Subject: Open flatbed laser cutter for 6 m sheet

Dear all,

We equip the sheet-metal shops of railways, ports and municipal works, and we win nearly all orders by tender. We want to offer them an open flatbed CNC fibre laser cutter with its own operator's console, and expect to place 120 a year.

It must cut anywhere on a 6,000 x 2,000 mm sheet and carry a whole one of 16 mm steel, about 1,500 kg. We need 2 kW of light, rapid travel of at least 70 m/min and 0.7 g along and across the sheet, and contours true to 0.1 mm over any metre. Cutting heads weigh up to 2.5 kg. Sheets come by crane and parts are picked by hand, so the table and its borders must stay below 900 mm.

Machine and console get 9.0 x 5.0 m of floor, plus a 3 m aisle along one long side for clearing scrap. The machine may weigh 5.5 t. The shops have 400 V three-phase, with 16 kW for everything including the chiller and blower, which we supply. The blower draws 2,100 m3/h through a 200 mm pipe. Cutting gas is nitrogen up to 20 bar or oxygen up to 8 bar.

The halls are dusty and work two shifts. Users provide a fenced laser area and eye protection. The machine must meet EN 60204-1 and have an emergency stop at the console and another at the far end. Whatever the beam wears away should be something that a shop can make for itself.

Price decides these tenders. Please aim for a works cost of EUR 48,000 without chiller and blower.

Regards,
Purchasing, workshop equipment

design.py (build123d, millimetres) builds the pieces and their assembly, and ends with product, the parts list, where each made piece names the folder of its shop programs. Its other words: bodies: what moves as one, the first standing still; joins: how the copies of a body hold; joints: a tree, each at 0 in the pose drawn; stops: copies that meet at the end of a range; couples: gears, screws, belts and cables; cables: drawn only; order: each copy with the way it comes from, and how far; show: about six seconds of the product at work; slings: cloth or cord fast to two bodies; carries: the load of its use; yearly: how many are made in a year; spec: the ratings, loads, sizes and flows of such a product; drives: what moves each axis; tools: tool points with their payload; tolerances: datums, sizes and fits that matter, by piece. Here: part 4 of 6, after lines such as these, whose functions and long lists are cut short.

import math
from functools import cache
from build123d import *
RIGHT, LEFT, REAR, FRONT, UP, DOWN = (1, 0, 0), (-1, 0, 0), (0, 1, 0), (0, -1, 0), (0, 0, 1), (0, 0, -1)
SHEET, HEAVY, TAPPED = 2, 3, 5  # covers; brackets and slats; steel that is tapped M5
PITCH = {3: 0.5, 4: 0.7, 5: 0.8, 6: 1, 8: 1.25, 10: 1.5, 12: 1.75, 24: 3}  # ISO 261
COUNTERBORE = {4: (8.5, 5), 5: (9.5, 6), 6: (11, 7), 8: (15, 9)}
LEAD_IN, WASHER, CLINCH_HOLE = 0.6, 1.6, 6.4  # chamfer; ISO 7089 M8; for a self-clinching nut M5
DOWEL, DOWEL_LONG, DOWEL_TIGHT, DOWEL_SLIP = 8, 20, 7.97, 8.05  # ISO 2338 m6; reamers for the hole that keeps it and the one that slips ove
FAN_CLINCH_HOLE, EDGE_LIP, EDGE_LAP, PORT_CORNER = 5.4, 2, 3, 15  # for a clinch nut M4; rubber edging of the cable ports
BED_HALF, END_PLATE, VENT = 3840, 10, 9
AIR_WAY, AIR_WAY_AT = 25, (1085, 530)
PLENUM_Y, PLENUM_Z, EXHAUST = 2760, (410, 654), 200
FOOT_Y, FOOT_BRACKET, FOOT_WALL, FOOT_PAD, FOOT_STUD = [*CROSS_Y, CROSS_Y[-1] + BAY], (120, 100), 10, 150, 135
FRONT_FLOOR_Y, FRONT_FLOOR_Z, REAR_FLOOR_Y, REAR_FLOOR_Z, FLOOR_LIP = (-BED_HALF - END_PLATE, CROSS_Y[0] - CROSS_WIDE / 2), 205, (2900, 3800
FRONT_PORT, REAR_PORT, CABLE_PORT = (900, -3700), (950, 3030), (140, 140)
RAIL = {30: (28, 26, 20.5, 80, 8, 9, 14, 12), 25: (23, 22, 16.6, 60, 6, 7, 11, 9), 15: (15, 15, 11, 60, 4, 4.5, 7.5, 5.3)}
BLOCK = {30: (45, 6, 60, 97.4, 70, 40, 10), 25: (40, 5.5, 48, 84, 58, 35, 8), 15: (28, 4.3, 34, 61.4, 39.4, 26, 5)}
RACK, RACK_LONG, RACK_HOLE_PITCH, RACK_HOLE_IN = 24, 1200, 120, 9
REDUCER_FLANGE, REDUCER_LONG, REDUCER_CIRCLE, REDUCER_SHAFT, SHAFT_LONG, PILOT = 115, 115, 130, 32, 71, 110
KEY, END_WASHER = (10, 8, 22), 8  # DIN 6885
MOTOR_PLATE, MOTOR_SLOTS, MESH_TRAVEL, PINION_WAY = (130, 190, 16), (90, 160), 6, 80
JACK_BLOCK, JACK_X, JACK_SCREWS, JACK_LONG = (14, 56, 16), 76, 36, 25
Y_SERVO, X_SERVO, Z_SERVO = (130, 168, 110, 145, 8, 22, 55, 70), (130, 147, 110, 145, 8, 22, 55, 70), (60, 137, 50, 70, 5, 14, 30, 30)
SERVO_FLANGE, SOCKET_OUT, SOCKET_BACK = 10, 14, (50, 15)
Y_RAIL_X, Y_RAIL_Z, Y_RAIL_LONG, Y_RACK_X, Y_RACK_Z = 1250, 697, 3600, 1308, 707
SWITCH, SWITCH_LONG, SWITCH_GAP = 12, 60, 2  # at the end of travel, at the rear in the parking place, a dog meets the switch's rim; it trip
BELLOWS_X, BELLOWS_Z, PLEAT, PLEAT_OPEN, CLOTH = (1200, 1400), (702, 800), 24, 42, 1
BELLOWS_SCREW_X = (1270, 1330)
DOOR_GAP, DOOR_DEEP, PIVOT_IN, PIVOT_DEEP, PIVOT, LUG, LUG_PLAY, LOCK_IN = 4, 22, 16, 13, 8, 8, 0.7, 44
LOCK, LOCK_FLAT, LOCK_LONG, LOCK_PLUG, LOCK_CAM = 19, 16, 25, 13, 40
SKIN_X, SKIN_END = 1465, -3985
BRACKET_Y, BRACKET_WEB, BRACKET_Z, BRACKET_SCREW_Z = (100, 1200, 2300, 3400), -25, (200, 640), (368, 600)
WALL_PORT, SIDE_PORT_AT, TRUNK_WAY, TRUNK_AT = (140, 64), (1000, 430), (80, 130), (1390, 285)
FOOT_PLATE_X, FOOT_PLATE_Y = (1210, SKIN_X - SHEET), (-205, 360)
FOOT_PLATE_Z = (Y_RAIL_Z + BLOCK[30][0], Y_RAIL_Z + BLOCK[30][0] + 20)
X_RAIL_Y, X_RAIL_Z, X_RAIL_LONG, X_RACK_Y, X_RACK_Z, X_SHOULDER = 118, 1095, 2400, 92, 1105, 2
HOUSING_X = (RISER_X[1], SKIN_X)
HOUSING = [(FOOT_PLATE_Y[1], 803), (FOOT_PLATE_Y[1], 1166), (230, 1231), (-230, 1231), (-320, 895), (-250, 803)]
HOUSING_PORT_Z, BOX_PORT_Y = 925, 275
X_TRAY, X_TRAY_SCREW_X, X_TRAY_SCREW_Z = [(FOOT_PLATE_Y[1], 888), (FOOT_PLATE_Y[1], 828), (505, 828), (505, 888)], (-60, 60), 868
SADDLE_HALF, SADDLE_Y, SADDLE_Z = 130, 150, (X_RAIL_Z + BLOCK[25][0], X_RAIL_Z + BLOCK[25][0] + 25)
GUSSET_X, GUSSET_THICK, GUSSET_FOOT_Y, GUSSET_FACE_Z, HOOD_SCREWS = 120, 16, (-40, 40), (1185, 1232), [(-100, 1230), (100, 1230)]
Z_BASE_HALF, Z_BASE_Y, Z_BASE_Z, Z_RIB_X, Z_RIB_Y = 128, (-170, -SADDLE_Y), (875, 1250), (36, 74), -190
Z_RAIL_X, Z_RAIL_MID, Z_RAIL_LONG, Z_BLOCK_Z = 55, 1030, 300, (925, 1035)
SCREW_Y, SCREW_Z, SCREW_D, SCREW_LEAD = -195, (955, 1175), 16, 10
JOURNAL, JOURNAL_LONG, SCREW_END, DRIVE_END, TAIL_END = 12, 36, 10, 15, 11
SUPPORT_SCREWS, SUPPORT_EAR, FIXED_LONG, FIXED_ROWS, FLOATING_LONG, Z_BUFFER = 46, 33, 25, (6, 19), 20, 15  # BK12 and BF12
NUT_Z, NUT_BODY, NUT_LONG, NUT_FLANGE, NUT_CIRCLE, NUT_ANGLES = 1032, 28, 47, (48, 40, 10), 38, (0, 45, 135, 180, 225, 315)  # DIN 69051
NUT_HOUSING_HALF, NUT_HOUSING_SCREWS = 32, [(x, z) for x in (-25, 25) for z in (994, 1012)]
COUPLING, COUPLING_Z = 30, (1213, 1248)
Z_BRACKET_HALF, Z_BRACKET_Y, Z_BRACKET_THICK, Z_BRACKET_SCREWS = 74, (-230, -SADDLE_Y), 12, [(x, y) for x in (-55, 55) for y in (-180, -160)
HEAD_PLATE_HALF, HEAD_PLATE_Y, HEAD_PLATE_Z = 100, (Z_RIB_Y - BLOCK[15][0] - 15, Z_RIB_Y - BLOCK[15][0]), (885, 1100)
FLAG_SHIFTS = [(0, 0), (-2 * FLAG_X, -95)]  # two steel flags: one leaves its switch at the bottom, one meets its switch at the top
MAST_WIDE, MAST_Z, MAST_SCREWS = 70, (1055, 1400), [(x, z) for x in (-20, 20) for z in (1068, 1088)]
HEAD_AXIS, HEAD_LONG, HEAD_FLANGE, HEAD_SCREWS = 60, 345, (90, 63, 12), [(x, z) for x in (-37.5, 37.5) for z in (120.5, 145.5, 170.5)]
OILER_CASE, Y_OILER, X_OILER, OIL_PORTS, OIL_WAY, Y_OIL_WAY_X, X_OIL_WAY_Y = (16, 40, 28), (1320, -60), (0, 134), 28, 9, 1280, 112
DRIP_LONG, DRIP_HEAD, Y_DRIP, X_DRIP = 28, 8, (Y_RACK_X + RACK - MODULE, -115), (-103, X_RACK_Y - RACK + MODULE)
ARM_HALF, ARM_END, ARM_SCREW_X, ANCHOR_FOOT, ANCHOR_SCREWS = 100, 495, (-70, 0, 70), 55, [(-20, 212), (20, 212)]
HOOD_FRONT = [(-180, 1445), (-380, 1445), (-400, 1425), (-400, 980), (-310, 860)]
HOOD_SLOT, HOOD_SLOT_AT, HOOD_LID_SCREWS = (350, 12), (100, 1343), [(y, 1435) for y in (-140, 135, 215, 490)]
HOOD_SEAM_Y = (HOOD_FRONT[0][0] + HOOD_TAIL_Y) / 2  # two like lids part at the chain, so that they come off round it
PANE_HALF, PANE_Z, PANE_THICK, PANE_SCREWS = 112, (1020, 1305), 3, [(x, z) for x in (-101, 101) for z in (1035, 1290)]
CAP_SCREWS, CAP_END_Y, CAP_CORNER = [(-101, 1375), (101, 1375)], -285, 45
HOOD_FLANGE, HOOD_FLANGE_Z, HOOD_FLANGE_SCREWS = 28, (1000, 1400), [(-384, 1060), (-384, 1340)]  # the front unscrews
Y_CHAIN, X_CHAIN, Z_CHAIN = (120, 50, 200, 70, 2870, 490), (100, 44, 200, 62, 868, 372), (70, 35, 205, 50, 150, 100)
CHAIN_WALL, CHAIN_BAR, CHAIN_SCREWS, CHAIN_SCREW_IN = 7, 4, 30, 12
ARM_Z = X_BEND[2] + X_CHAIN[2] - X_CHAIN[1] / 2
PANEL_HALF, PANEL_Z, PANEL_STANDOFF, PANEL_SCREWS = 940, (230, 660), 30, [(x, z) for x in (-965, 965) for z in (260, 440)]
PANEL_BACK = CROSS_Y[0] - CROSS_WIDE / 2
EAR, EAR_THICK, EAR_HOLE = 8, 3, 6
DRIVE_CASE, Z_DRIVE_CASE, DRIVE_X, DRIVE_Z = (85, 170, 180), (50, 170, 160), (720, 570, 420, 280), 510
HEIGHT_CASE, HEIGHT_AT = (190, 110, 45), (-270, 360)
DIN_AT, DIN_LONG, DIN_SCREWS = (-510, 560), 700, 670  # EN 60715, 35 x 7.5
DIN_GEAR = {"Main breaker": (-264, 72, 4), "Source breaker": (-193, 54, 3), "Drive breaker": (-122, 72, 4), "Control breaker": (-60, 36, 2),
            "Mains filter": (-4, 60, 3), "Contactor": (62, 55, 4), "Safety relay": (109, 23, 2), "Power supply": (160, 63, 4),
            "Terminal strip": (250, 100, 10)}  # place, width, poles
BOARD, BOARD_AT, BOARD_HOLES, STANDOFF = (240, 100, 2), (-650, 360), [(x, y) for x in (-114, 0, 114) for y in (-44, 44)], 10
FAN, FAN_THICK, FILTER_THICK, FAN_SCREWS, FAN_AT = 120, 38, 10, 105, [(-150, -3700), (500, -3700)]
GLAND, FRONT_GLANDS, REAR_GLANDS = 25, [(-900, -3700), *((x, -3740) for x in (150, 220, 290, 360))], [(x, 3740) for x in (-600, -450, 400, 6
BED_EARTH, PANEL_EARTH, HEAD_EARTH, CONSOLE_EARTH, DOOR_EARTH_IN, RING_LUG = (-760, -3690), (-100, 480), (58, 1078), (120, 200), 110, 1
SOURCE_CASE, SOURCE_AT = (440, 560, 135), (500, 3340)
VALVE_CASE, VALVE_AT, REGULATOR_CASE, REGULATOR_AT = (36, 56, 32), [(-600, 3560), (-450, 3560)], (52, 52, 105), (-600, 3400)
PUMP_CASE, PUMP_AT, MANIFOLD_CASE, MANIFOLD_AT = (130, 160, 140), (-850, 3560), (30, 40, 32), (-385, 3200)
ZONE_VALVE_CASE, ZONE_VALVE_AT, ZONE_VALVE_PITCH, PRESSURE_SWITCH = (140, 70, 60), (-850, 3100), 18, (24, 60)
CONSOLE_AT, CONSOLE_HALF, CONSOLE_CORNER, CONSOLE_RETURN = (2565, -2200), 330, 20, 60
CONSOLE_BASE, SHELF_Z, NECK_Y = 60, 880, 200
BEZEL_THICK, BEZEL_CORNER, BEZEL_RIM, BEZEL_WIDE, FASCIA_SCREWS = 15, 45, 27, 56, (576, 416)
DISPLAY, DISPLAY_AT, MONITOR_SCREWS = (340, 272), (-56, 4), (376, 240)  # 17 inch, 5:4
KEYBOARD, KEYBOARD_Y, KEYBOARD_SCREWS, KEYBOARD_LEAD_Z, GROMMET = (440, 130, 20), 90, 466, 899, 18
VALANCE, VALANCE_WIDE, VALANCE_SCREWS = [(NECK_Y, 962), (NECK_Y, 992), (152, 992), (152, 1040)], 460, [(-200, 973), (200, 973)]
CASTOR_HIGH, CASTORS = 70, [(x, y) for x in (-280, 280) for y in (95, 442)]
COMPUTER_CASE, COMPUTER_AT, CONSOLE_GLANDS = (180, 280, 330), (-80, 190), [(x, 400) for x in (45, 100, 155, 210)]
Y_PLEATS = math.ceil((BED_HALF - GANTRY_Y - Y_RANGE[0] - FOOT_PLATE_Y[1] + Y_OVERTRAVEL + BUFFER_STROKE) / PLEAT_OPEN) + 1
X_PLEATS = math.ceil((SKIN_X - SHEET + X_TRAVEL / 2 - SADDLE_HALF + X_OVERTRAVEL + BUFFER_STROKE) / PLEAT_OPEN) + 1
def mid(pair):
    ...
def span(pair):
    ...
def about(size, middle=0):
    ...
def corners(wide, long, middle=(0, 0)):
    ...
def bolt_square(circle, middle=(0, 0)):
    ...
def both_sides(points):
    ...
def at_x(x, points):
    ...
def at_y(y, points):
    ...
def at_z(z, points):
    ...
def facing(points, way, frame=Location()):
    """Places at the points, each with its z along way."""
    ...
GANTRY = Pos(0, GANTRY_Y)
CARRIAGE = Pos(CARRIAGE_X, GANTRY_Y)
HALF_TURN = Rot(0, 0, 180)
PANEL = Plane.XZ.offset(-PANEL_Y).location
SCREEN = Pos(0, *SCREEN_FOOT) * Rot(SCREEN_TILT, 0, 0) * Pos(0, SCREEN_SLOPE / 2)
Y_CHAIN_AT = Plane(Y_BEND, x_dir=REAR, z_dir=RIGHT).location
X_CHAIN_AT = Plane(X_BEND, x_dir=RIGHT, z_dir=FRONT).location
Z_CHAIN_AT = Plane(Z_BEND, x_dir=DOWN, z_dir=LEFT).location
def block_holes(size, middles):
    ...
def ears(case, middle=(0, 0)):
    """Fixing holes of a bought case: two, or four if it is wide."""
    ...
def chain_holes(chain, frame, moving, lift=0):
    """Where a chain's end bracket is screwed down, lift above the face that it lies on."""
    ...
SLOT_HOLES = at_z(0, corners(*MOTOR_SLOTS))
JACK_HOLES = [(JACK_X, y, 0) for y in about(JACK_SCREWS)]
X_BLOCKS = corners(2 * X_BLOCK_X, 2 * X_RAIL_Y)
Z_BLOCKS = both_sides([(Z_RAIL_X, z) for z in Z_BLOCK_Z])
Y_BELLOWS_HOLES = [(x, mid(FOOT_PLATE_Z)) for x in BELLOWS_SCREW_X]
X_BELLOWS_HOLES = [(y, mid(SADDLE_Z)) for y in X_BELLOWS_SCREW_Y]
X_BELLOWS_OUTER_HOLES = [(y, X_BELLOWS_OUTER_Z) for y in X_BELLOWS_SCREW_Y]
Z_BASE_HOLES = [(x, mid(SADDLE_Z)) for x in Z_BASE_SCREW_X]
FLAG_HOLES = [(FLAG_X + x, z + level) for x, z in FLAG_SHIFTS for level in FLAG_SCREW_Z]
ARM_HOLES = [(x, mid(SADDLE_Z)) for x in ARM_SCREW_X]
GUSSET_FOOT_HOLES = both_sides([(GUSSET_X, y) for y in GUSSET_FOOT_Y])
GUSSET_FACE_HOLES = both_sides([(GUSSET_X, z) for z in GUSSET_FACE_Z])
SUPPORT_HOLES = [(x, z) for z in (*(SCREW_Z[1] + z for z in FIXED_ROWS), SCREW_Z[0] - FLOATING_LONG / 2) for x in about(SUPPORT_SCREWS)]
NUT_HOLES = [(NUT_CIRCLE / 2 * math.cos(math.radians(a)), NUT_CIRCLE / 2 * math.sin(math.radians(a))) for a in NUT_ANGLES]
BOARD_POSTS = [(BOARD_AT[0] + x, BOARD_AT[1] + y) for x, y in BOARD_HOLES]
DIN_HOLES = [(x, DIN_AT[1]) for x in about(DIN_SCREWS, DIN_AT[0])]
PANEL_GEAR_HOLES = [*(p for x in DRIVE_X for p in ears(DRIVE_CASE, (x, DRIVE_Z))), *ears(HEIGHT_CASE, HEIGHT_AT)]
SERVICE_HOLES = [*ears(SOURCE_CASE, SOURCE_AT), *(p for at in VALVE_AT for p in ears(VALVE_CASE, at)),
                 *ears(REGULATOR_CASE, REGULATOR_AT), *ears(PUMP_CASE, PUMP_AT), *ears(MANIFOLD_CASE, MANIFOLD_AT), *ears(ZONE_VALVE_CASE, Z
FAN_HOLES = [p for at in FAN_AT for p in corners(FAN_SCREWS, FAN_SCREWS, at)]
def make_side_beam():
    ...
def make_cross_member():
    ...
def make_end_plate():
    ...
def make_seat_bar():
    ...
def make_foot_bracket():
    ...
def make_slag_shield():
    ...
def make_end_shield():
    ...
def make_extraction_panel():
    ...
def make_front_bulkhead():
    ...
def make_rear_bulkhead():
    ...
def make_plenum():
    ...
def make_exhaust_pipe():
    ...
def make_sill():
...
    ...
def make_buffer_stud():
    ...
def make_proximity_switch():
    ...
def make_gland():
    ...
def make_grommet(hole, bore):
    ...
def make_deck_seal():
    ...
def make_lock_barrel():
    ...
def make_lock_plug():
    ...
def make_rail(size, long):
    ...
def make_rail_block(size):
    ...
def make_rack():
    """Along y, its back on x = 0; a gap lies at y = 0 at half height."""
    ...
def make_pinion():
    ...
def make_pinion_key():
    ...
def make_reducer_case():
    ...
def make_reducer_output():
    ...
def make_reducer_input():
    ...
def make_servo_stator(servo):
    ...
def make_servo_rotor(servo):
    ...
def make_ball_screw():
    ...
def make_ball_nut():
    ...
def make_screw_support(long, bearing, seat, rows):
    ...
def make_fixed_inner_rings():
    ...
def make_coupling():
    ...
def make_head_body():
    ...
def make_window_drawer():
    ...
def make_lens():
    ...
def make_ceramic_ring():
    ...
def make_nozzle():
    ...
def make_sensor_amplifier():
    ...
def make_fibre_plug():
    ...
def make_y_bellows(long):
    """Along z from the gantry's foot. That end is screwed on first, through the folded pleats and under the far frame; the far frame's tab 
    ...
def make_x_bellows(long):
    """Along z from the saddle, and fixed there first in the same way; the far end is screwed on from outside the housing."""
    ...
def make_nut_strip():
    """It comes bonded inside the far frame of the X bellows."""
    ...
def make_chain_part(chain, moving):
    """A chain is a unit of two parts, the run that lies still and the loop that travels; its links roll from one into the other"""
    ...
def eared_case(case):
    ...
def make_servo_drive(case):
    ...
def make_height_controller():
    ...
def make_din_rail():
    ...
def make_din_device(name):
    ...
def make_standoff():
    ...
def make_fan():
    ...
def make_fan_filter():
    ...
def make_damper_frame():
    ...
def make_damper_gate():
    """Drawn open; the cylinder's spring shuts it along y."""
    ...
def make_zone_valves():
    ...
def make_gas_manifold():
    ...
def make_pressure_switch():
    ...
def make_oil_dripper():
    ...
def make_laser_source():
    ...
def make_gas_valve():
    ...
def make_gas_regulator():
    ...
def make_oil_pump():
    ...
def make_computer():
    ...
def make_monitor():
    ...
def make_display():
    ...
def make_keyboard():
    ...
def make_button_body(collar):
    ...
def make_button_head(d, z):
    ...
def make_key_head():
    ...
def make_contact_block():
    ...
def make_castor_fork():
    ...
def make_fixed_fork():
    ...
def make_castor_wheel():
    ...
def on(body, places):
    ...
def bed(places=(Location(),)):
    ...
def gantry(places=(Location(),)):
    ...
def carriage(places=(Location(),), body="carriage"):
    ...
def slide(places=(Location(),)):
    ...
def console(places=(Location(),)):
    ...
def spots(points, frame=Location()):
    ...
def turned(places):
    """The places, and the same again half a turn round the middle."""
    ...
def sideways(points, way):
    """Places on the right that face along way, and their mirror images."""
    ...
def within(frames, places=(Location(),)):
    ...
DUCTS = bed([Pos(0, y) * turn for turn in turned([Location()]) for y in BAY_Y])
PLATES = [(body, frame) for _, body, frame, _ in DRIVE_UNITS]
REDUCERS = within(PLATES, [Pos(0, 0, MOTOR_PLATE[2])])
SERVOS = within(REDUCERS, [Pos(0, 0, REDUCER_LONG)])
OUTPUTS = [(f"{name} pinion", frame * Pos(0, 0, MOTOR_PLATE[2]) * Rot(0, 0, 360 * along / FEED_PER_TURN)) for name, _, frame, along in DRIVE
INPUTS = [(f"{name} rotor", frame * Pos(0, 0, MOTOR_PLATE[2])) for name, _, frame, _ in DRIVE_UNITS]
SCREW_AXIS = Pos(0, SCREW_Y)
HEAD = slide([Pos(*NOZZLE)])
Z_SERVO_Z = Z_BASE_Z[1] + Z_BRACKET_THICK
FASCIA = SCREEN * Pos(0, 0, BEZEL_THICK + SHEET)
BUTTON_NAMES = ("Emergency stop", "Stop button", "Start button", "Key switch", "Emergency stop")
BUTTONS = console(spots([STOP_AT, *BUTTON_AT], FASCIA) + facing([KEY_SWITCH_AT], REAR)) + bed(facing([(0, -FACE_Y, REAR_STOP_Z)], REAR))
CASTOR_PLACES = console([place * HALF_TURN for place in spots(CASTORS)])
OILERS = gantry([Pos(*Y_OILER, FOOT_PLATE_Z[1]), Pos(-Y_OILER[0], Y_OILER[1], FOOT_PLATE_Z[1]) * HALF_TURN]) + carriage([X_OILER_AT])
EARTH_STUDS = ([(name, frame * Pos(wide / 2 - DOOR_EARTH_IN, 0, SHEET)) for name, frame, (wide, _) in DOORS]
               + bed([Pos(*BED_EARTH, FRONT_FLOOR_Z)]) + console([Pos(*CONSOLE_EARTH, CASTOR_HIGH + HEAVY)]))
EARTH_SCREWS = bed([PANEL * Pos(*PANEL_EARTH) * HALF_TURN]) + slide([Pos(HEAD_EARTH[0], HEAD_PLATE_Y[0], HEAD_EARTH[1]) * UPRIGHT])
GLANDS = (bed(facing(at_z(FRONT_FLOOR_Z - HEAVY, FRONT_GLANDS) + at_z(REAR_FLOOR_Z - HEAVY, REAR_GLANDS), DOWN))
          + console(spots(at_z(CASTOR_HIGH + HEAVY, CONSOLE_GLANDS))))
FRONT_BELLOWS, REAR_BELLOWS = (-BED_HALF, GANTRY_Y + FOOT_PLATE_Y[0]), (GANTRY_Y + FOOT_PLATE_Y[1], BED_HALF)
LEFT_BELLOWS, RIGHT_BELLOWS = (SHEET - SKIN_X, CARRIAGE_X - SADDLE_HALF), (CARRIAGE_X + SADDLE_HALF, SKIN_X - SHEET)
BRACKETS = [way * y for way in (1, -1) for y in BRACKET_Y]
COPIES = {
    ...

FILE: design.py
    "X chain tray": gantry(),
    "X tray screw": gantry(facing(at_y(X_TRAY[0][0] + SHEET, X_TRAY_HOLES), REAR)),
    # Rack drives
    "Motor plate": PLATES,
    "Motor plate washer": within(REDUCERS, spots(SLOT_HOLES)),
    "Motor plate screw": within(REDUCERS, spots(SLOT_HOLES, Pos(0, 0, WASHER))),
    "Jack block": within(PLATES, [Pos(JACK_X, 0)]),
    "Jack block screw": within(PLATES, spots(JACK_HOLES, Pos(0, 0, JACK_BLOCK[2]))),
    "Jack screw": within(PLATES, facing([(MOTOR_PLATE[0] / 2 + JACK_LONG, 0, JACK_BLOCK[2] / 2)], RIGHT)),
    "Jack nut": within(PLATES, facing([(JACK_X + JACK_BLOCK[0] / 2, 0, JACK_BLOCK[2] / 2)], RIGHT)),
    "Reducer case": REDUCERS,
    "Reducer output": OUTPUTS,
    "Reducer input": INPUTS,
    "Reducer screw": within(PLATES, facing(at_z(COUNTERBORE[8][1], bolt_square(REDUCER_CIRCLE)), DOWN)),
    "Pinion": within(OUTPUTS, [Pos(0, 0, -SHAFT_LONG)]),
    "Pinion key": within(OUTPUTS, [Pos(0, 0, RACK / 2 - SHAFT_LONG)]),
    "Pinion washer": within(OUTPUTS, facing([(0, 0, -SHAFT_LONG)], DOWN)),
    "Pinion screw": within(OUTPUTS, facing([(0, 0, -SHAFT_LONG - END_WASHER)], DOWN)),
    "Y servo stator": [*within(SERVOS[:1], [HALF_TURN]), SERVOS[1]],
    "Y servo rotor": within(INPUTS[:2], [Pos(0, 0, REDUCER_LONG)]),
    "X servo stator": SERVOS[2:],
    "X servo rotor": within(INPUTS[2:], [Pos(0, 0, REDUCER_LONG)]),
    "Servo screw": within(SERVOS, spots(at_z(SERVO_FLANGE, bolt_square(Y_SERVO[3])))),
    # Carriage and Z unit
    "Saddle": carriage(),
    "X block screw": carriage(spots(at_z(SADDLE_Z[1] - COUNTERBORE[6][1], block_holes(25, X_BLOCKS)))),
    "Gusset": carriage(spots(both_sides([(GUSSET_X, 0)]))),
    "Gusset screw": carriage(facing(at_z(SADDLE_Z[0], GUSSET_FOOT_HOLES), DOWN) + facing(at_y(Z_BASE_Y[0], GUSSET_FACE_HOLES), FRONT)),
    "Z base": carriage(),
    "Z base screw": carriage(facing(at_y(Z_BASE_Y[0] + COUNTERBORE[8][1], Z_BASE_HOLES), FRONT)),
    "Z motor bracket": carriage(),
    "Z bracket screw": carriage(spots(at_z(Z_SERVO_Z, Z_BRACKET_SCREWS))),
    "Z servo stator": carriage([Pos(0, SCREW_Y, Z_SERVO_Z)]),
    "Z servo rotor": carriage([Pos(0, SCREW_Y, Z_SERVO_Z)], "Z screw"),
    "Z servo screw": carriage(spots(at_z(Z_SERVO_Z + SERVO_FLANGE, bolt_square(Z_SERVO[3])), SCREW_AXIS)),
    "Coupling": carriage([Pos(0, SCREW_Y, COUPLING_Z[0])], "Z screw"),
    "Ball screw": carriage([Pos(0, SCREW_Y, SCREW_Z[1])], "Z screw"),
    "Fixed support": carriage([Pos(0, SCREW_Y, SCREW_Z[1])]),
    "Fixed bearing outer rings": carriage([Pos(0, SCREW_Y, SCREW_Z[1] + 4.5)]),
    "Fixed bearing inner rings": carriage([Pos(0, SCREW_Y, SCREW_Z[1])], "Z screw"),
    "Bearing lock nut": carriage([Pos(0, SCREW_Y, SCREW_Z[1] + FIXED_LONG + 0.5)], "Z screw"),
    "Floating support": carriage([Pos(0, SCREW_Y, SCREW_Z[0] - FLOATING_LONG)]),
    "Floating bearing outer ring": carriage([Pos(0, SCREW_Y, SCREW_Z[0] - 8)]),
    "Floating bearing inner ring": carriage([Pos(0, SCREW_Y, SCREW_Z[0] - 8)], "Z screw"),
    "Support screw": carriage(facing(at_y(Z_BASE_Y[0] - SUPPORT_EAR, SUPPORT_HOLES), FRONT)),
    "Z buffer": carriage(facing([(0, SCREW_Y, SCREW_Z[1])], DOWN) + [Pos(0, SCREW_Y, SCREW_Z[0])]),
    "Ball nut": slide([Pos(0, SCREW_Y, NUT_Z)]),
    "Nut housing": slide([Pos(0, SCREW_Y, NUT_Z)]),
    "Ball nut screw": slide(spots(at_z(NUT_Z + NUT_FLANGE[2], NUT_HOLES), SCREW_AXIS)),
    "Head plate": slide(),
    "Z block screw": slide(facing(at_y(HEAD_PLATE_Y[0] + COUNTERBORE[4][1], block_holes(15, Z_BLOCKS)), FRONT)),
    "Nut housing screw": slide(facing(at_y(HEAD_PLATE_Y[0] + COUNTERBORE[5][1], NUT_HOUSING_SCREWS), FRONT)),
    "Z flag": slide(spots(at_y(0, FLAG_SHIFTS))),
    "Z flag screw": slide(facing(at_y(HEAD_PLATE_Y[0] + COUNTERBORE[5][1], FLAG_HOLES), FRONT)),
    "Chain mast": slide(),
    "Mast screw": slide(facing(at_y(HEAD_PLATE_Y[0] - TAPPED, MAST_SCREWS), FRONT)),
    "Chain arm": carriage(),
    "Rack guard": carriage(),
    "Chain arm screw": carriage(facing(at_y(SADDLE_Y + TAPPED + SHEET, ARM_HOLES), REAR)),
    "Chain anchor": carriage(),
    "Anchor screw": carriage(spots(at_z(ARM_Z + TAPPED, ANCHOR_SCREWS))),
    # Cutting head
    "Cutting head": HEAD,
    "Window drawer": HEAD,
    "Lens": within(HEAD, spots([(0, 0, 125), (0, 0, 210)])),
    "Ceramic ring": HEAD,
    "Nozzle": HEAD,
    "Sensor amplifier": HEAD,
    "Fibre plug": HEAD,
    "Head screw": within(HEAD, facing(at_y(HEAD_AXIS - 5, HEAD_SCREWS), FRONT)),
    # Hood
    "Right hood side": carriage([Pos(SADDLE_HALF - SHEET / 2, 0)]),
    "Left hood side": carriage([Pos(SHEET / 2 - SADDLE_HALF, 0)]),
    "Hood front": carriage(),
    "Hood back": carriage(),
    "Hood lid": carriage([Pos(0, HOOD_SEAM_Y) * turn for turn in turned([Location()])]),
    "Hood cap": carriage(),
    "Hood window": carriage(),
    "Hood screw": carriage(sideways(at_x(SADDLE_HALF, HOOD_SCREWS) + at_x(SADDLE_HALF + SHEET, HOOD_LID_SCREWS), RIGHT)),
    "Hood flange screw": carriage(sideways(at_x(SADDLE_HALF, HOOD_FLANGE_SCREWS), RIGHT)),
    "Hood front screw": carriage(facing(at_y(HOOD_FRONT[2][0] - PANE_THICK, PANE_SCREWS) + at_y(HOOD_FRONT[2][0] - SHEET, CAP_SCREWS), FRONT)),
    # Bellows and drag chains
    "Pleated bellows front": on("gantry", [Pos(x, FRONT_BELLOWS[1]) * Plane.XZ.location for x in about(2 * mid(BELLOWS_X))]),
    "Pleated bellows rear": on("gantry", [Pos(x, REAR_BELLOWS[0]) * HALF_TURN * Plane.XZ.location for x in about(2 * mid(BELLOWS_X))]),
    "Pleated bellows left": on("carriage", [GANTRY * HALF_TURN * Plane.YZ.offset(-LEFT_BELLOWS[1]).location]),
    "Pleated bellows right": on("carriage", [GANTRY * Plane.YZ.offset(RIGHT_BELLOWS[0]).location]),
    "Nut strip": gantry(turned([Plane.YZ.offset(RIGHT_BELLOWS[1] - SHEET - TAPPED).location])),

    "End frame screw": (bed(turned(spots(both_sides([(x, -BED_HALF - END_PLATE / 2, BELLOWS_Z[1]) for x in BELLOWS_SCREW_X]))))
                        + gantry([at for y, way in zip(FOOT_PLATE_Y, (FRONT, REAR)) for at in facing(at_y(y + way[1] * SHEET, both_sides(Y_BELLOWS_HOLES)), way)])
                        + gantry(sideways(at_x(SKIN_X, X_BELLOWS_OUTER_HOLES), RIGHT)) + carriage(sideways(at_x(SADDLE_HALF + SHEET, X_BELLOWS_HOLES), RIGHT))),
    "Y drag chain run": bed([GANTRY * Y_CHAIN_AT]),
    "Y drag chain loop": gantry([Y_CHAIN_AT]),
    "X drag chain run": carriage([X_CHAIN_AT], "gantry"),
    "X drag chain loop": carriage([X_CHAIN_AT]),
    "Z drag chain run": carriage([Z_CHAIN_AT]),
    "Z drag chain loop": slide([Z_CHAIN_AT]),
    "Chain screw": [(body, place) for chain, frame, way, bodies in ((Y_CHAIN, GANTRY * Y_CHAIN_AT, UP, ("bed", "gantry")),
                                                                    (X_CHAIN, CARRIAGE * X_CHAIN_AT, UP, ("gantry", "carriage")),
                                                                    (Z_CHAIN, CARRIAGE * Z_CHAIN_AT, FRONT, ("carriage", "Z slide")))
                    for moving, body in enumerate(bodies) for place in facing(chain_holes(chain, frame, moving, CHAIN_BAR), way)],
    # Electrics and services
    "Electrical panel": bed(),
    "Panel washer": bed(facing(at_y(PANEL_BACK - HEAVY, PANEL_SCREWS), FRONT)),
    "Panel screw": bed(facing(at_y(PANEL_BACK - HEAVY - WASHER, PANEL_SCREWS), FRONT)),
    "Servo drive": bed(spots([(x, DRIVE_Z) for x in DRIVE_X[:3]], PANEL)),
    "Z servo drive": bed([PANEL * Pos(DRIVE_X[3], DRIVE_Z)]),
    "Height controller": bed([PANEL * Pos(*HEIGHT_AT)]),
    "DIN rail": bed([PANEL * Pos(*DIN_AT)]),
    **{name: bed([PANEL * Pos(*DIN_AT) * Pos(x, 0)]) for name, (x, _, _) in DIN_GEAR.items()},
    "Gear screw": bed(spots(at_z(EAR_THICK, PANEL_GEAR_HOLES) + at_z(1, DIN_HOLES), PANEL)),
    "Standoff": bed(spots(BOARD_POSTS, PANEL)),
    "Terminal board": bed([PANEL * Pos(*BOARD_AT, STANDOFF)]),
    "Board screw": bed(spots(at_z(STANDOFF + BOARD[2], BOARD_POSTS), PANEL)),
    "Fan filter": bed(spots(at_z(FRONT_FLOOR_Z, FAN_AT))),
    "Fan": bed(spots(at_z(FRONT_FLOOR_Z + FILTER_THICK, FAN_AT))),
    "Fan screw": bed(spots(at_z(FRONT_FLOOR_Z + FILTER_THICK + FAN_THICK, FAN_HOLES))),
    "Fan nut": bed(facing(at_z(FRONT_FLOOR_Z - HEAVY, FAN_HOLES), DOWN)),
    "Earth stud": EARTH_STUDS,
    "Earth lug": within(EARTH_STUDS, [Pos(0, 0, RING_LUG)]) + EARTH_SCREWS,
    "Earth nut": within(EARTH_STUDS, [Pos(0, 0, 2 * RING_LUG)]),
    "Earth screw": within(EARTH_SCREWS, [Pos(0, 0, RING_LUG)]),
    "Floor grommet": bed(facing([(*FRONT_PORT, FRONT_FLOOR_Z), (*REAR_PORT, REAR_FLOOR_Z)], DOWN)),
    "Trunk grommet": bed(facing([(TRUNK_AT[0], y + BRACKET_WEB, TRUNK_AT[1]) for y in BRACKETS], REAR)),
    "Wall grommet": (bed(facing([(SKIN_X, *SIDE_PORT_AT)], LEFT))
                     + gantry(facing([(SKIN_X, BOX_PORT_Y, HOUSING_PORT_Z)], LEFT) + facing(both_sides([(mid(HOUSING_X), HOUSING[0][0], HOUSING_PORT_Z)]), FRONT))),
    "Oil distributor": OILERS,
    "Distributor screw": within(OILERS, spots(at_z(EAR_THICK, ears(OILER_CASE)))),
    "Oil dripper": gantry(spots(at_z(FOOT_PLATE_Z[1], both_sides([Y_DRIP])))) + carriage([Pos(*X_DRIP, SADDLE_Z[1])]),
    "Air line grommet": bed(facing(at_y(PLENUM_Y - SHEET, both_sides([AIR_WAY_AT])), REAR)),
    "Cable gland": GLANDS,
    "Gland nut": within(GLANDS, facing([(0, 0, -HEAVY)], DOWN)),
    "Laser source": bed([Pos(*SOURCE_AT, REAR_FLOOR_Z)]),
    "Gas valve": bed(spots(at_z(REAR_FLOOR_Z, VALVE_AT))),
    "Gas regulator": bed([Pos(*REGULATOR_AT, REAR_FLOOR_Z)]),
    "Gas manifold": bed([Pos(*MANIFOLD_AT, REAR_FLOOR_Z)]),
    "Pressure switch": bed([Pos(*MANIFOLD_AT, REAR_FLOOR_Z + MANIFOLD_CASE[2])]),
    "Zone valves": bed([Pos(*ZONE_VALVE_AT, REAR_FLOOR_Z)]),
    "Oil pump": bed([Pos(*PUMP_AT, REAR_FLOOR_Z)]),
    "Service screw": bed(spots(at_z(REAR_FLOOR_Z + EAR_THICK, SERVICE_HOLES))),
    # Console
    "Console front": console(),
    "Console cheek": console(spots([(x, 0) for x in about(2 * CONSOLE_HALF - SHEET)])),
    "Console shelf": console(),
    "Console head": console(),
    "Console back": console(),
    "Console floor": console(),
    "Bezel": console([SCREEN]),
    "Fascia": console([SCREEN * Pos(0, 0, BEZEL_THICK)]),
    "Fascia screw": console(spots(corners(*FASCIA_SCREWS), FASCIA)),
    "Monitor": console([SCREEN * Pos(*DISPLAY_AT)]),
    "Display": console([SCREEN * Pos(*DISPLAY_AT)]),
    "Monitor screw": console(spots(at_z(SHEET, corners(*MONITOR_SCREWS, DISPLAY_AT)), SCREEN)),
    **{f"{name} {part}": [place for kind, place in zip(BUTTON_NAMES, BUTTONS) if kind == name]
       for name in BUTTON_NAMES for part in ("body", "head", "contacts")},
    "Button nut": within(BUTTONS, facing([(0, 0, -SHEET)], DOWN)),
    "Keyboard tray": console([Pos(0, KEYBOARD_Y, SHELF_Z)]),
    "Keyboard": console([Pos(0, KEYBOARD_Y, SHELF_Z + SHEET)]),
    "Grommet": console(facing([(0, NECK_Y, KEYBOARD_LEAD_Z)], REAR)),
    "Valance": console(),
    "Shelf screw": console(spots([(x, KEYBOARD_Y, SHELF_Z + SHEET) for x in about(KEYBOARD_SCREWS)]) + facing(at_y(NECK_Y - SHEET, VALANCE_SCREWS), FRONT)),
    "Computer": console([Pos(*COMPUTER_AT, CASTOR_HIGH + HEAVY)]),
    "Computer screw": console(spots(at_z(CASTOR_HIGH + HEAVY + EAR_THICK, ears(COMPUTER_CASE, COMPUTER_AT)))),
    "Castor fork": CASTOR_PLACES,
    "Castor wheel": CASTOR_PLACES,
    "Castor nut": within(CASTOR_PLACES, [Pos(0, 0, CASTOR_HIGH + HEAVY)]),
}


def nth(n, each):
    return range((n - 1) * each + 1, n * each + 1)


# Sheets of 2 and 3 mm take their screws in clinch nuts: the sheet, its screws, their numbers, and what lies under their heads.
CLINCHED_COVERS = [
    *((f"Post wrap-{n}", "Post screw", nth(n, 4), END_PLATE) for n in nth(1, 4)),
    *((f"Side trim-{n}", "Trim screw", nth(n, 6)[::2], SHEET) for n in nth(1, 4)),
    *((skirt, "Trim screw", nth(n, 6)[1::2], SHEET) for n, skirt in enumerate(("Front skirt-1", "Rear skirt-1", "Rear tray skirt-1", "Front tray skirt-1"), 1)),
    *((f"Housing wrap-{n}", screw, nth(n, each), SHEET) for n in (1, 2) for screw, each in (("Lid screw", 4), ("X tray screw", 2))),
    *((f"Extraction panel-{n}", "Damper screw", nth(n, 4), SHEET) for n in nth(1, len(DUCTS))),
    ("Ported cheek-1", "Service cover screw", nth(1, 4), SHEET), ("Outer cheek-1", "Service cover screw", nth(2, 4), SHEET),
    ("Hood front-1", "Hood flange screw", nth(1, 4), SHEET),
    ("Rear cover-1", "Hatch screw", nth(1, 8), SHEET),
    ("Y chain tray-2", "Chain screw", (1, 2), CHAIN_BAR), ("X chain tray-1", "Chain screw", (5, 6), CHAIN_BAR),
    ("Right hood side-1", "Hood screw", range(3, 7), SHEET), ("Left hood side-1", "Hood screw", range(9, 13), SHEET),
    ("Hood front-1", "Hood front screw", nth(1, 4), PANE_THICK), ("Hood front-1", "Hood front screw", (5, 6), SHEET),
    ("Console head-1", "Fascia screw", nth(1, 4), SHEET + BEZEL_THICK), ("Console head-1", "Monitor screw", nth(1, 4), SHEET),
    ("Console shelf-1", "Shelf screw", nth(1, 4), SHEET),
]
CLINCHED_BRACKETS = [
    *((f"Cover bracket-{bracket}", "Side panel screw", [n], SHEET * (1 + (n < 16 and n % 2)))
      for pair, bracket in enumerate((*nth(1, 8), *nth(4, 4), *nth(3, 4)), 1) for n in nth(pair, 2)),
    *((f"Deck bearer-{n}", "End cover screw", range(n, 13, 4), SHEET) for n in nth(1, 4)),
    ("Rear floor-1", "Service screw", nth(1, len(SERVICE_HOLES)), EAR_THICK), ("Console floor-1", "Computer screw", nth(1, 4), EAR_THICK),
    ("Box bracket-1", "Chain screw", (3, 4), CHAIN_BAR), ("Box bracket-1", "Box screw", (1, 2), SHEET),
    ("Electrical panel-1", "Gear screw", nth(1, 12), EAR_THICK), ("Electrical panel-1", "Gear screw", (13, 14), 1),
    ("Electrical panel-1", "Earth screw", [1], RING_LUG),
]
NUT_SHEETS = [sheet for sheet, _, numbers, _ in CLINCHED_COVERS + CLINCHED_BRACKETS for _ in numbers]
COPIES["Clinch nut"] = [nut for sheets, thick in ((CLINCHED_COVERS, SHEET), (CLINCHED_BRACKETS, HEAVY)) for _, screw, numbers, grip in sheets
                        for nut in within([COPIES[screw][n - 1] for n in numbers], facing([(0, 0, -grip - thick)], DOWN))]


def copies(name, piece):
    return [place * piece for _, place in COPIES[name]]


if __name__ == "__main__":
    assembly = Compound(children=[
        *copies("Pleated bellows front", make_y_bellows(span(FRONT_BELLOWS))),  # Pleated bellows front
        *copies("Pleated bellows rear", make_y_bellows(span(REAR_BELLOWS))),  # Pleated bellows rear
        *copies("Pleated bellows left", make_x_bellows(span(LEFT_BELLOWS))),  # Pleated bellows left
        *copies("Pleated bellows right", make_x_bellows(span(RIGHT_BELLOWS))),  # Pleated bellows right
        *copies("Nut strip", make_nut_strip()),  # Nut strip
        *copies("Side beam", make_side_beam()),  # Side beam
        *copies("Cross member", make_cross_member()),  # Cross member
        *copies("End plate", make_end_plate()),  # End plate
        *copies("Seat bar", make_seat_bar()),  # Seat bar
        *copies("Foot bracket", make_foot_bracket()),  # Foot bracket
        *copies("Sill", make_sill()),  # Sill
        *copies("Deck bearer", make_deck_bearer()),  # Deck bearer
        *copies("Front floor", make_front_floor()),  # Front floor
        *copies("Rear floor", make_rear_floor()),  # Rear floor
        *copies("Cover bracket", make_cover_bracket()),  # Cover bracket
        *copies("Y dog", make_y_dog()),  # Y dog
        *copies("Front bulkhead", make_front_bulkhead()),  # Front bulkhead
        *copies("Rear bulkhead", make_rear_bulkhead()),  # Rear bulkhead
        *copies("Plenum", make_plenum()),  # Plenum
        *copies("Exhaust pipe", make_exhaust_pipe()),  # Exhaust pipe
        *copies("Table side", make_table_side()),  # Table side
        *copies("Table end", make_table_end()),  # Table end
        *copies("Table side cap", make_table_side_cap()),  # Table side cap
        *copies("Y stop", make_y_stop()),  # Y stop
        *copies("Slag shield", make_slag_shield()),  # Slag shield
        *copies("End shield", make_end_shield()),  # End shield
        *copies("Extraction panel", make_extraction_panel()),  # Extraction panel
        *copies("Slat tie", make_slat_tie()),  # Slat tie
        *copies("Slat comb", make_slat_comb()),  # Slat comb
        *copies("Scrap tray", make_scrap_tray()),  # Scrap tray
        *copies("Tray handle", make_tray_handle()),  # Tray handle
        *copies("Tray castor fork", make_fixed_fork()),  # Tray castor fork
        *copies("Tray castor wheel", make_castor_wheel()),  # Tray castor wheel
        *copies("Damper frame", make_damper_frame()),  # Damper frame
        *copies("Damper gate", make_damper_gate()),  # Damper gate
        *copies("Damper screw", make_button_screw(5, 10)),  # Damper screw
        *copies("Slat", make_slat()),  # Slat
        *copies("Levelling foot", make_levelling_foot()),  # Levelling foot
        *copies("Foot nut", make_nut(24, 36, 21.5)),  # Foot nut
        *copies("Foot lock nut", make_nut(24, 36, 21.5)),  # Foot lock nut
        *copies("Ball transfer unit", make_ball_transfer()),  # Ball transfer unit
        *copies("Post wrap", make_post_wrap()),  # Post wrap
        *copies("Post cheek", make_post_cheek()),  # Post cheek
        *copies("Front cover", make_front_cover()),  # Front cover
        *copies("Rear cover", make_rear_cover()),  # Rear cover
        *copies("Deck seal", make_deck_seal()),  # Deck seal
        *copies("Service hatch", make_service_hatch()),  # Service hatch
        *copies("Front door", make_front_door()),  # Front door
        *copies("Console door", make_console_door()),  # Console door
        *copies("Door keeper", make_door_keeper()),  # Door keeper
        *copies("Side panel", make_side_panel()),  # Side panel
        *copies("Ported side panel", make_ported_side_panel()),  # Ported side panel
        *copies("Y chain tray", make_y_chain_tray()),  # Y chain tray
        *copies("Pivot lug", make_pivot_lug()),  # Pivot lug
        *copies("Side trim", make_side_trim()),  # Side trim
        *copies("Right nose trim", make_right_nose_trim()),  # Right nose trim
        *copies("Left nose trim", make_left_nose_trim()),  # Left nose trim
        *copies("Front skirt", make_front_skirt()),  # Front skirt
        *copies("Rear skirt", make_rear_skirt()),  # Rear skirt
        *copies("Rear tray skirt", make_rear_tray_skirt()),  # Rear tray skirt
        *copies("Front tray skirt", make_front_tray_skirt()),  # Front tray skirt
        *copies("Clinch nut", make_clinch_nut(5, 8.7, CLINCH_HOLE)),  # Clinch nut
        *copies("Fan nut", make_clinch_nut(4, 7.9, FAN_CLINCH_HOLE)),  # Fan nut
        *copies("Pivot pin", make_spring_pin(PIVOT, 16)),  # Pivot pin
        *copies("Cam lock barrel", make_lock_barrel()),  # Cam lock barrel
        *copies("Cam lock plug", make_lock_plug()),  # Cam lock plug
        *copies("Cam lock nut", make_nut(LOCK, 22, 3)),  # Cam lock nut
        *copies("Ball unit screw", make_button_screw(4, 8)),  # Ball unit screw
        *copies("End cover screw", make_button_screw(5, 10)),  # End cover screw
        *copies("Hatch screw", make_button_screw(5, 10)),  # Hatch screw
        *copies("Trim screw", make_button_screw(5, 10)),  # Trim screw
        *copies("Side panel screw", make_button_screw(5, 10)),  # Side panel screw
        *copies("Post screw", make_button_screw(5, 16)),  # Post screw
        *copies("Y rail", make_rail(30, Y_RAIL_LONG)),  # Y rail
        *copies("Y block", make_rail_block(30)),  # Y block
        *copies("X rail", make_rail(25, X_RAIL_LONG)),  # X rail
        *copies("X block", make_rail_block(25)),  # X block
        *copies("Z rail", make_rail(15, Z_RAIL_LONG)),  # Z rail
        *copies("Z block", make_rail_block(15)),  # Z block
        *copies("Y rail screw", make_cap_screw(8, 25)),  # Y rail screw
        *copies("X rail screw", make_cap_screw(6, 25)),  # X rail screw
        *copies("Z rail screw", make_cap_screw(4, 16)),  # Z rail screw
        *copies("Rack", make_rack()),  # Rack
        *copies("Rack screw", make_cap_screw(6, 30)),  # Rack screw
        *copies("Buffer", make_buffer()),  # Buffer
        *copies("Buffer stud", make_buffer_stud()),  # Buffer stud
        *copies("Limit switch", make_proximity_switch()),  # Limit switch
        *copies("Switch nut", make_nut(SWITCH, 18, 6)),  # Switch nut
        *copies("X dog", make_x_dog()),  # X dog
        *copies("X dog screw", make_cap_screw(4, 10)),  # X dog screw
        *copies("X stop", make_x_stop()),  # X stop
        *copies("Gantry riser", make_gantry_riser()),  # Gantry riser
        *copies("Beam seat", make_beam_seat()),  # Beam seat
        *copies("Foot plate", make_foot_plate()),  # Foot plate
        *copies("X stop screw", make_cap_screw(8, 40)),  # X stop screw
        *copies("Y block screw", make_cap_screw(8, 30)),  # Y block screw
        *copies("Y block washer", make_ring(8.4, 16, WASHER)),  # Y block washer
        *copies("Riser screw", make_cap_screw(12, 160)),  # Riser screw
        *copies("Gantry beam", make_gantry_beam()),  # Gantry beam
        *copies("Beam screw", make_cap_screw(12, 45)),  # Beam screw
        *copies("Dowel", make_pin(DOWEL, DOWEL_LONG)),  # Dowel
        *copies("Spark shield", make_spark_shield()),  # Spark shield
        *copies("X chain tray", make_x_chain_tray()),  # X chain tray
        *copies("Pinion guard", make_pinion_guard()),  # Pinion guard
        *copies("Rack guard", make_rack_guard()),  # Rack guard
        *copies("Housing wrap", make_housing_wrap()),  # Housing wrap
        *copies("Inner cheek", make_inner_cheek()),  # Inner cheek
        *copies("Outer cheek", make_outer_cheek()),  # Outer cheek
        *copies("Ported cheek", make_ported_cheek()),  # Ported cheek
        *copies("Box bracket", make_box_bracket()),  # Box bracket
        *copies("Box wrap", make_box_wrap()),  # Box wrap
        *copies("Box cheek", make_box_cheek()),  # Box cheek
        *copies("Housing lid", make_housing_lid()),  # Housing lid
        *copies("Service cover", make_service_cover()),  # Service cover
        *copies("Service cover screw", make_button_screw(5, 10)),  # Service cover screw
        *copies("Guard screw", make_button_screw(5, 10)),  # Guard screw
        *copies("Spark shield screw", make_button_screw(5, 10)),  # Spark shield screw
        *copies("Lid screw", make_button_screw(5, 10)),  # Lid screw
        *copies("Housing screw", make_button_screw(5, 10)),  # Housing screw
        *copies("Box screw", make_button_screw(5, 10)),  # Box screw
        *copies("X tray screw", make_button_screw(5, 10)),  # X tray screw
        *copies("Motor plate", make_motor_plate()),  # Motor plate
        *copies("Jack block", make_jack_block()),  # Jack block
        *copies("Motor plate washer", make_ring(8.4, 16, WASHER)),  # Motor plate washer
        *copies("Motor plate screw", make_cap_screw(8, 35)),  # Motor plate screw
        *copies("Jack block screw", make_cap_screw(6, 30)),  # Jack block screw
        *copies("Jack screw", make_hexagon_screw(8, JACK_LONG, 13, 5.3)),  # Jack screw
        *copies("Jack nut", make_nut(8, 13, 4)),  # Jack nut
        *copies("Reducer case", make_reducer_case()),  # Reducer case
        *copies("Reducer output", make_reducer_output()),  # Reducer output
        *copies("Reducer input", make_reducer_input()),  # Reducer input
        *copies("Reducer screw", make_cap_screw(8, 20)),  # Reducer screw
        *copies("Pinion", make_pinion()),  # Pinion
        *copies("Pinion key", make_pinion_key()),  # Pinion key
        *copies("Pinion washer", make_ring(13, 40, END_WASHER)),  # Pinion washer
        *copies("Pinion screw", make_cap_screw(12, 30)),  # Pinion screw
        *copies("Y servo stator", make_servo_stator(Y_SERVO)),  # Y servo stator
        *copies("Y servo rotor", make_servo_rotor(Y_SERVO)),  # Y servo rotor
        *copies("X servo stator", make_servo_stator(X_SERVO)),  # X servo stator
        *copies("X servo rotor", make_servo_rotor(X_SERVO)),  # X servo rotor
        *copies("Z servo stator", make_servo_stator(Z_SERVO)),  # Z servo stator
        *copies("Z servo rotor", make_servo_rotor(Z_SERVO)),  # Z servo rotor
        *copies("Servo screw", make_cap_screw(8, 25)),  # Servo screw
        *copies("Z servo screw", make_cap_screw(5, 20)),  # Z servo screw
        *copies("Saddle", make_saddle()),  # Saddle
        *copies("Z base", make_z_base()),  # Z base
        *copies("Gusset", make_gusset()),  # Gusset
        *copies("Z motor bracket", make_z_motor_bracket()),  # Z motor bracket
        *copies("Nut housing", make_nut_housing()),  # Nut housing
        *copies("Head plate", make_head_plate()),  # Head plate
        *copies("Z flag", make_z_flag()),  # Z flag
        *copies("Z flag screw", make_cap_screw(5, 14)),  # Z flag screw
        *copies("X block screw", make_cap_screw(6, 25)),  # X block screw
        *copies("Gusset screw", make_cap_screw(6, 35)),  # Gusset screw
        *copies("Z base screw", make_cap_screw(8, 25)),  # Z base screw
        *copies("Z bracket screw", make_cap_screw(6, 25)),  # Z bracket screw
        *copies("Coupling", make_coupling()),  # Coupling
        *copies("Ball screw", make_ball_screw()),  # Ball screw
        *copies("Ball nut", make_ball_nut()),  # Ball nut
        *copies("Fixed support", make_screw_support(FIXED_LONG, 28, about(16, FIXED_LONG / 2), FIXED_ROWS)),  # Fixed support
        *copies("Fixed bearing outer rings", make_ring(22, 28, 16)),  # Fixed bearing outer rings
        *copies("Fixed bearing inner rings", make_fixed_inner_rings()),  # Fixed bearing inner rings
        *copies("Bearing lock nut", make_nut(JOURNAL, 19, 8)),  # Bearing lock nut
        *copies("Floating support", make_screw_support(FLOATING_LONG, 26, (FLOATING_LONG - 9, FLOATING_LONG), [FLOATING_LONG / 2])),  # Floating support
        *copies("Floating bearing outer ring", make_ring(15.2, 26, 8)),  # Floating bearing outer ring
        *copies("Floating bearing inner ring", make_ring(SCREW_END - 0.02, 15.1, 8)),  # Floating bearing inner ring
        *copies("Support screw", make_cap_screw(6, 45)),  # Support screw
        *copies("Z buffer", make_ring(20, 28, Z_BUFFER)),  # Z buffer
        *copies("Ball nut screw", make_cap_screw(5, 20)),  # Ball nut screw
        *copies("Z block screw", make_cap_screw(4, 14)),  # Z block screw
        *copies("Nut housing screw", make_cap_screw(5, 20)),  # Nut housing screw
        *copies("Chain mast", make_chain_mast()),  # Chain mast
        *copies("Chain arm", make_chain_arm()),  # Chain arm
        *copies("Chain anchor", make_chain_anchor()),  # Chain anchor
        *copies("Mast screw", make_cap_screw(5, 20)),  # Mast screw
        *copies("Chain arm screw", make_cap_screw(6, 20)),  # Chain arm screw
        *copies("Anchor screw", make_button_screw(5, 10)),  # Anchor screw
        *copies("Cutting head", make_head_body()),  # Cutting head
        *copies("Window drawer", make_window_drawer()),  # Window drawer
        *copies("Lens", make_lens()),  # Lens
        *copies("Ceramic ring", make_ceramic_ring()),  # Ceramic ring
        *copies("Nozzle", make_nozzle()),  # Nozzle
        *copies("Sensor amplifier", make_sensor_amplifier()),  # Sensor amplifier
        *copies("Fibre plug", make_fibre_plug()),  # Fibre plug
        *copies("Head screw", make_cap_screw(5, 16)),  # Head screw
        *copies("Right hood side", make_right_hood_side()),  # Right hood side
        *copies("Left hood side", make_left_hood_side()),  # Left hood side
        *copies("Hood front", make_hood_front()),  # Hood front
        *copies("Hood back", make_hood_back()),  # Hood back
        *copies("Hood lid", make_hood_lid()),  # Hood lid
        *copies("Hood cap", make_hood_cap()),  # Hood cap
        *copies("Hood window", make_hood_window()),  # Hood window
        *copies("Hood screw", make_button_screw(5, 10)),  # Hood screw
        *copies("Hood flange screw", make_button_screw(5, 10)),  # Hood flange screw
        *copies("Hood front screw", make_button_screw(5, 10)),  # Hood front screw
        *copies("End frame screw", make_button_screw(5, 10)),  # End frame screw
        *copies("Y drag chain run", make_chain_part(Y_CHAIN, moving=False)),  # Y drag chain run
        *copies("Y drag chain loop", make_chain_part(Y_CHAIN, moving=True)),  # Y drag chain loop
        *copies("X drag chain run", make_chain_part(X_CHAIN, moving=False)),  # X drag chain run
        *copies("X drag chain loop", make_chain_part(X_CHAIN, moving=True)),  # X drag chain loop
        *copies("Z drag chain run", make_chain_part(Z_CHAIN, moving=False)),  # Z drag chain run
        *copies("Z drag chain loop", make_chain_part(Z_CHAIN, moving=True)),  # Z drag chain loop
        *copies("Chain screw", make_button_screw(5, 10)),  # Chain screw
        *copies("Electrical panel", make_electrical_panel()),  # Electrical panel
        *copies("Panel washer", make_ring(6.4, 12, WASHER)),  # Panel washer
        *copies("Panel screw", make_cap_screw(6, 12)),  # Panel screw
        *copies("Servo drive", make_servo_drive(DRIVE_CASE)),  # Servo drive
        *copies("Z servo drive", make_servo_drive(Z_DRIVE_CASE)),  # Z servo drive
        *copies("Height controller", make_height_controller()),  # Height controller
        *copies("DIN rail", make_din_rail()),  # DIN rail
        *copies("Main breaker", make_din_device("Main breaker")),  # Main breaker
        *copies("Source breaker", make_din_device("Source breaker")),  # Source breaker
        *copies("Drive breaker", make_din_device("Drive breaker")),  # Drive breaker
        *copies("Control breaker", make_din_device("Control breaker")),  # Control breaker
        *copies("Mains filter", make_din_device("Mains filter")),  # Mains filter
        *copies("Contactor", make_din_device("Contactor")),  # Contactor
        *copies("Safety relay", make_din_device("Safety relay")),  # Safety relay
        *copies("Power supply", make_din_device("Power supply")),  # Power supply
        *copies("Terminal strip", make_din_device("Terminal strip")),  # Terminal strip
        *copies("Gear screw", make_button_screw(5, 10)),  # Gear screw
        *copies("Standoff", make_standoff()),  # Standoff
        *copies("Terminal board", make_terminal_board()),  # Terminal board
        *copies("Board screw", make_button_screw(3, 6)),  # Board screw
        *copies("Fan", make_fan()),  # Fan
        *copies("Fan filter", make_fan_filter()),  # Fan filter
        *copies("Fan screw", make_cap_screw(4, 55)),  # Fan screw
        *copies("Cable gland", make_gland()),  # Cable gland
        *copies("Gland nut", make_nut(GLAND, 32, 6)),  # Gland nut
        *copies("Earth stud", make_earth_stud()),  # Earth stud
        *copies("Earth lug", make_earth_lug()),  # Earth lug
        *copies("Earth nut", make_earth_nut()),  # Earth nut
        *copies("Earth screw", make_button_screw(5, 10)),  # Earth screw
        *copies("Floor grommet", make_edging(CABLE_PORT, HEAVY)),  # Floor grommet
        *copies("Trunk grommet", make_edging(TRUNK_WAY, HEAVY)),  # Trunk grommet
        *copies("Wall grommet", make_edging(WALL_PORT, SHEET)),  # Wall grommet
        *copies("Oil distributor", eared_case(OILER_CASE)),  # Oil distributor
        *copies("Distributor screw", make_button_screw(5, 10)),  # Distributor screw
        *copies("Oil dripper", make_oil_dripper()),  # Oil dripper
        *copies("Air line grommet", make_grommet(AIR_WAY, 14)),  # Air line grommet
        *copies("Laser source", make_laser_source()),  # Laser source
        *copies("Gas valve", make_gas_valve()),  # Gas valve
        *copies("Gas manifold", make_gas_manifold()),  # Gas manifold
        *copies("Pressure switch", make_pressure_switch()),  # Pressure switch
        *copies("Zone valves", make_zone_valves()),  # Zone valves
        *copies("Gas regulator", make_gas_regulator()),  # Gas regulator
        *copies("Oil pump", make_oil_pump()),  # Oil pump
        *copies("Service screw", make_button_screw(5, 10)),  # Service screw
        *copies("Console front", make_console_front()),  # Console front
        *copies("Console cheek", make_console_cheek()),  # Console cheek
        *copies("Console shelf", make_console_shelf()),  # Console shelf
        *copies("Console head", make_console_head()),  # Console head
        *copies("Console back", make_console_back()),  # Console back
        *copies("Console floor", make_console_floor()),  # Console floor
        *copies("Keyboard tray", make_keyboard_tray()),  # Keyboard tray
        *copies("Valance", make_valance()),  # Valance
        *copies("Bezel", make_bezel()),  # Bezel
        *copies("Fascia", make_fascia()),  # Fascia
        *copies("Fascia screw", make_button_screw(5, 25)),  # Fascia screw
        *copies("Monitor", make_monitor()),  # Monitor
        *copies("Display", make_display()),  # Display
        *copies("Monitor screw", make_button_screw(5, 10)),  # Monitor screw
        *copies("Emergency stop body", make_button_body(70)),  # Emergency stop body
        *copies("Emergency stop head", make_button_head(40, (20, 39))),  # Emergency stop head
        *copies("Emergency stop contacts", make_contact_block()),  # Emergency stop contacts
        *copies("Stop button body", make_button_body(32)),  # Stop button body
        *copies("Stop button head", make_button_head(40, (15, 27))),  # Stop button head
        *copies("Stop button contacts", make_contact_block()),  # Stop button contacts
        *copies("Start button body", make_button_body(32)),  # Start button body
        *copies("Start button head", make_button_head(26, (13, 19))),  # Start button head
        *copies("Start button contacts", make_contact_block()),  # Start button contacts
        *copies("Key switch body", make_button_body(32)),  # Key switch body
        *copies("Key switch head", make_key_head()),  # Key switch head
        *copies("Key switch contacts", make_contact_block()),  # Key switch contacts
        *copies("Button nut", make_ring(22, 29, 6)),  # Button nut
        *copies("Grommet", make_grommet(GROMMET, 5)),  # Grommet
        *copies("Keyboard", make_keyboard()),  # Keyboard
        *copies("Shelf screw", make_button_screw(5, 10)),  # Shelf screw
        *copies("Computer", make_computer()),  # Computer
        *copies("Computer screw", make_button_screw(5, 10)),  # Computer screw
        *copies("Castor fork", make_castor_fork()),  # Castor fork
        *copies("Castor wheel", make_castor_wheel()),  # Castor wheel
        *copies("Castor nut", make_nut(10, 16, 8.4)),  # Castor nut
    ])


# ---------------------------------------------------------------- pieces

def made(folder, material, finish, **more):
    return {"folder": folder, "material": material, "finish": finish, **more}


def bought(name, material, finish, grams, threads=None):
    return {"bought": name, "material": material, "finish": finish, "grams": grams, **({"threads": threads} if threads else {})}


def thread(d, start, way, long, pitch=None, male=False):
    return {"male": male, "d": d, "pitch": pitch or PITCH[d], "from": start, "to": tuple(Vector(start) + Vector(way) * long)}


def block_threads(size):
    return [thread(RAIL[size][4], p, DOWN, BLOCK[size][6]) for p in at_z(BLOCK[size][0], block_holes(size, [(0, 0)]))]


def switch_threads(holes, way, plate):
    return [thread(SWITCH, p, way, span(plate), 1) for p in holes]


def chain_name(chain):
    return "drag chain {} x {}, bend radius {}, with snap-open bars, end brackets and strain relief combs".format(*chain)


WHITE, BLACK, MILL_SCALE = "#f2f2f0 paint", "#161616 paint", "#17181a steel"
FRAME, BLACK_STEEL, PLATED = (("mild steel S235", finish) for finish in ("#3c3d40 paint", BLACK, "zinc steel"))
WHITE_SHEET, BLUE_SHEET, GREY_SHEET = (("steel DC01", finish) for finish in (WHITE, "#2a86e0 paint", "#8c8c8e paint"))
MACHINED = ("aluminium 6061-T6", "aluminium")
GUIDE = {size: f"profile rail and carriage {size}, standard, {long} long, {kn} kN"
         for size, long, kn in ((30, Y_RAIL_LONG, 38.7), (25, X_RAIL_LONG, 26.5), (15, Z_RAIL_LONG, 11.4))}
RACK_SET = "helical rack and pinion set, module 2, 30 teeth, hardened and ground, grade 6"
REDUCER = "planetary reducer 115, ratio 5, 160 N m, 3 arcmin, with clamp hub"
Y_MOTOR = "AC servo motor 130, 400 V 1.5 kW, 7.2 N m, 2000 rpm, with 23 bit encoder"
X_MOTOR = "AC servo motor 130, 400 V 1 kW, 4.8 N m, 2000 rpm, with 23 bit encoder"
Z_MOTOR = "AC servo motor 60, 230 V 400 W, 1.27 N m, 3000 rpm, with 23 bit encoder and 24 V brake 1.3 N m"
BALL_SCREW = "ball screw and nut 16 x 10, thread 220 long, 10.8 kN"
FIXED_UNIT, FLOATING_UNIT = "support unit BK12 with paired angular contact bearings 7001", "support unit BF12 with ball bearing 6000"
LASER_HEAD = "fibre laser cutting head, QBH, focal lengths 100 and 125, with capacitive gap sensor"
CAM_LOCK = "cabinet cam lock M19 x 1, 25 long, with straight tongue 40 and nut"
END_BUFFER = "rubber end buffer 30 x 30 with M8 stud"

MONITOR = "open frame monitor 17 inch, 12 V 20 W"
EMERGENCY_STOP = "mushroom emergency stop switch for a 22 hole, with collar 70, 2 NC, 24 V 3 A"
STOP_BUTTON, START_BUTTON = (f"panel push button switch for a 22 hole, {kind}, 24 V 3 A" for kind in ("cap 40, 1 NC", "cap 26, 1 NO"))
KEY_SWITCH = "panel key switch for a 22 hole, 3 positions (off, on, spring return from reset), 2 NO, 24 V 3 A"
BUTTON_THREAD = [thread(22, (0, 0, -0.5), DOWN, 12.5, 1.5, male=True)]
CASTOR = "stem castor 50 with brake, M10 x 15, 50 kg"
TRAY_CASTOR = "fixed castor, cast iron 50 x 20, bare weld-on plate 60 x 60, 100 kg"
ZONE_DAMPER = "slotted slide damper 750 x 104 with spring return air cylinder 16 x 30"
Y_COVER, X_COVER = (f"pleated guideway bellows with end frames, {size}, {count} pleats, opens to {count * PLEAT_OPEN}"
                    for size, count in (("200 x 98", Y_PLEATS), ("360 x 293", X_PLEATS)))

PIECES = {
    "Pleated bellows front": bought(Y_COVER, "fabric", "#232325 fabric", 4400),
    "Pleated bellows rear": bought(Y_COVER, "fabric", "#232325 fabric", 4400),
    "Pleated bellows left": bought(X_COVER, "fabric", "#2e3130 fabric", 3000),
    "Pleated bellows right": bought(X_COVER, "fabric", "#2e3130 fabric", 3000),
    "Nut strip": bought("nut strip 160 x 12 x 5 with two M5", "steel", "zinc steel", 74, [thread(5, p, DOWN, TAPPED) for p in at_z(TAPPED, X_BELLOWS_OUTER_HOLES)]),
    "Side beam": made("side_beam", *FRAME),
    "Cross member": made("cross_member", *FRAME),
    "End plate": made("end_plate", *FRAME),
    "Seat bar": made("seat_bar", *FRAME),
    "Foot bracket": made("foot_bracket", *FRAME),
    "Sill": made("sill", *FRAME),
    "Deck bearer": made("deck_bearer", *FRAME),
    "Front floor": made("front_floor", *FRAME),
    "Rear floor": made("rear_floor", *FRAME),
    "Cover bracket": made("cover_bracket", *FRAME),
    "Y dog": made("y_dog", *FRAME),
    "Front bulkhead": made("front_bulkhead", *FRAME),
    "Rear bulkhead": made("rear_bulkhead", *FRAME),
    "Plenum": made("plenum", *FRAME),
    "Exhaust pipe": made("exhaust_pipe", *FRAME),
    "Table side": made("table_side", *FRAME),
    "Table end": made("table_end", *FRAME),
    "Table side cap": made("table_side_cap", *FRAME),
    "Y stop": made("y_stop", "structural steel S355", FRAME[1]),
    "Slag shield": made("slag_shield", *BLACK_STEEL),
    "End shield": made("end_shield", *BLACK_STEEL),
    "Extraction panel": made("extraction_panel", *BLACK_STEEL),
    "Slat tie": made("slat_tie", *BLACK_STEEL),
    "Slat comb": made("slat_comb", *BLACK_STEEL),
    "Scrap tray": made("scrap_tray", *BLACK_STEEL),
    "Tray handle": made("tray_handle", *BLACK_STEEL),
    "Tray castor fork": bought(TRAY_CASTOR, "mild steel S235", BLACK, 190),
    "Tray castor wheel": bought(TRAY_CASTOR, "cast iron", "blackened steel", 260),
    "Damper frame": bought(ZONE_DAMPER, "steel", BLACK, 1800),
    "Damper gate": bought(ZONE_DAMPER, "steel", BLACK, 600),
    "Damper screw": {"bought": "ISO7380 M5x10", "finish": "blackened steel"},
    "Slat": made("slat", "mild steel S235", MILL_SCALE),
    "Levelling foot": bought("machine levelling foot M24, pad 150, 30 kN", "steel", "blackened steel", 2900, [thread(24, (0, 0, 38), UP, FOOT_STUD - 38, male=True)]),
    "Foot nut": {"bought": "ISO4032 M24"},
    "Foot lock nut": {"bought": "ISO4032 M24"},
    "Ball transfer unit": bought("flanged ball transfer unit, ball 16, 60 kg", "steel", "blackened steel", 60),
    "Post wrap": made("post_wrap", *WHITE_SHEET),
    "Post cheek": made("post_cheek", *WHITE_SHEET),
    "Front cover": made("front_cover", *WHITE_SHEET),
    "Rear cover": made("rear_cover", *WHITE_SHEET),
    "Deck seal": bought("self-adhesive silicone foam strip 10 x 3", "foam", "black rubber", 20),
    "Service hatch": made("service_hatch", *WHITE_SHEET),
    "Front door": made("front_door", *WHITE_SHEET),
    "Console door": made("console_door", *WHITE_SHEET),
    "Door keeper": made("door_keeper", *WHITE_SHEET),
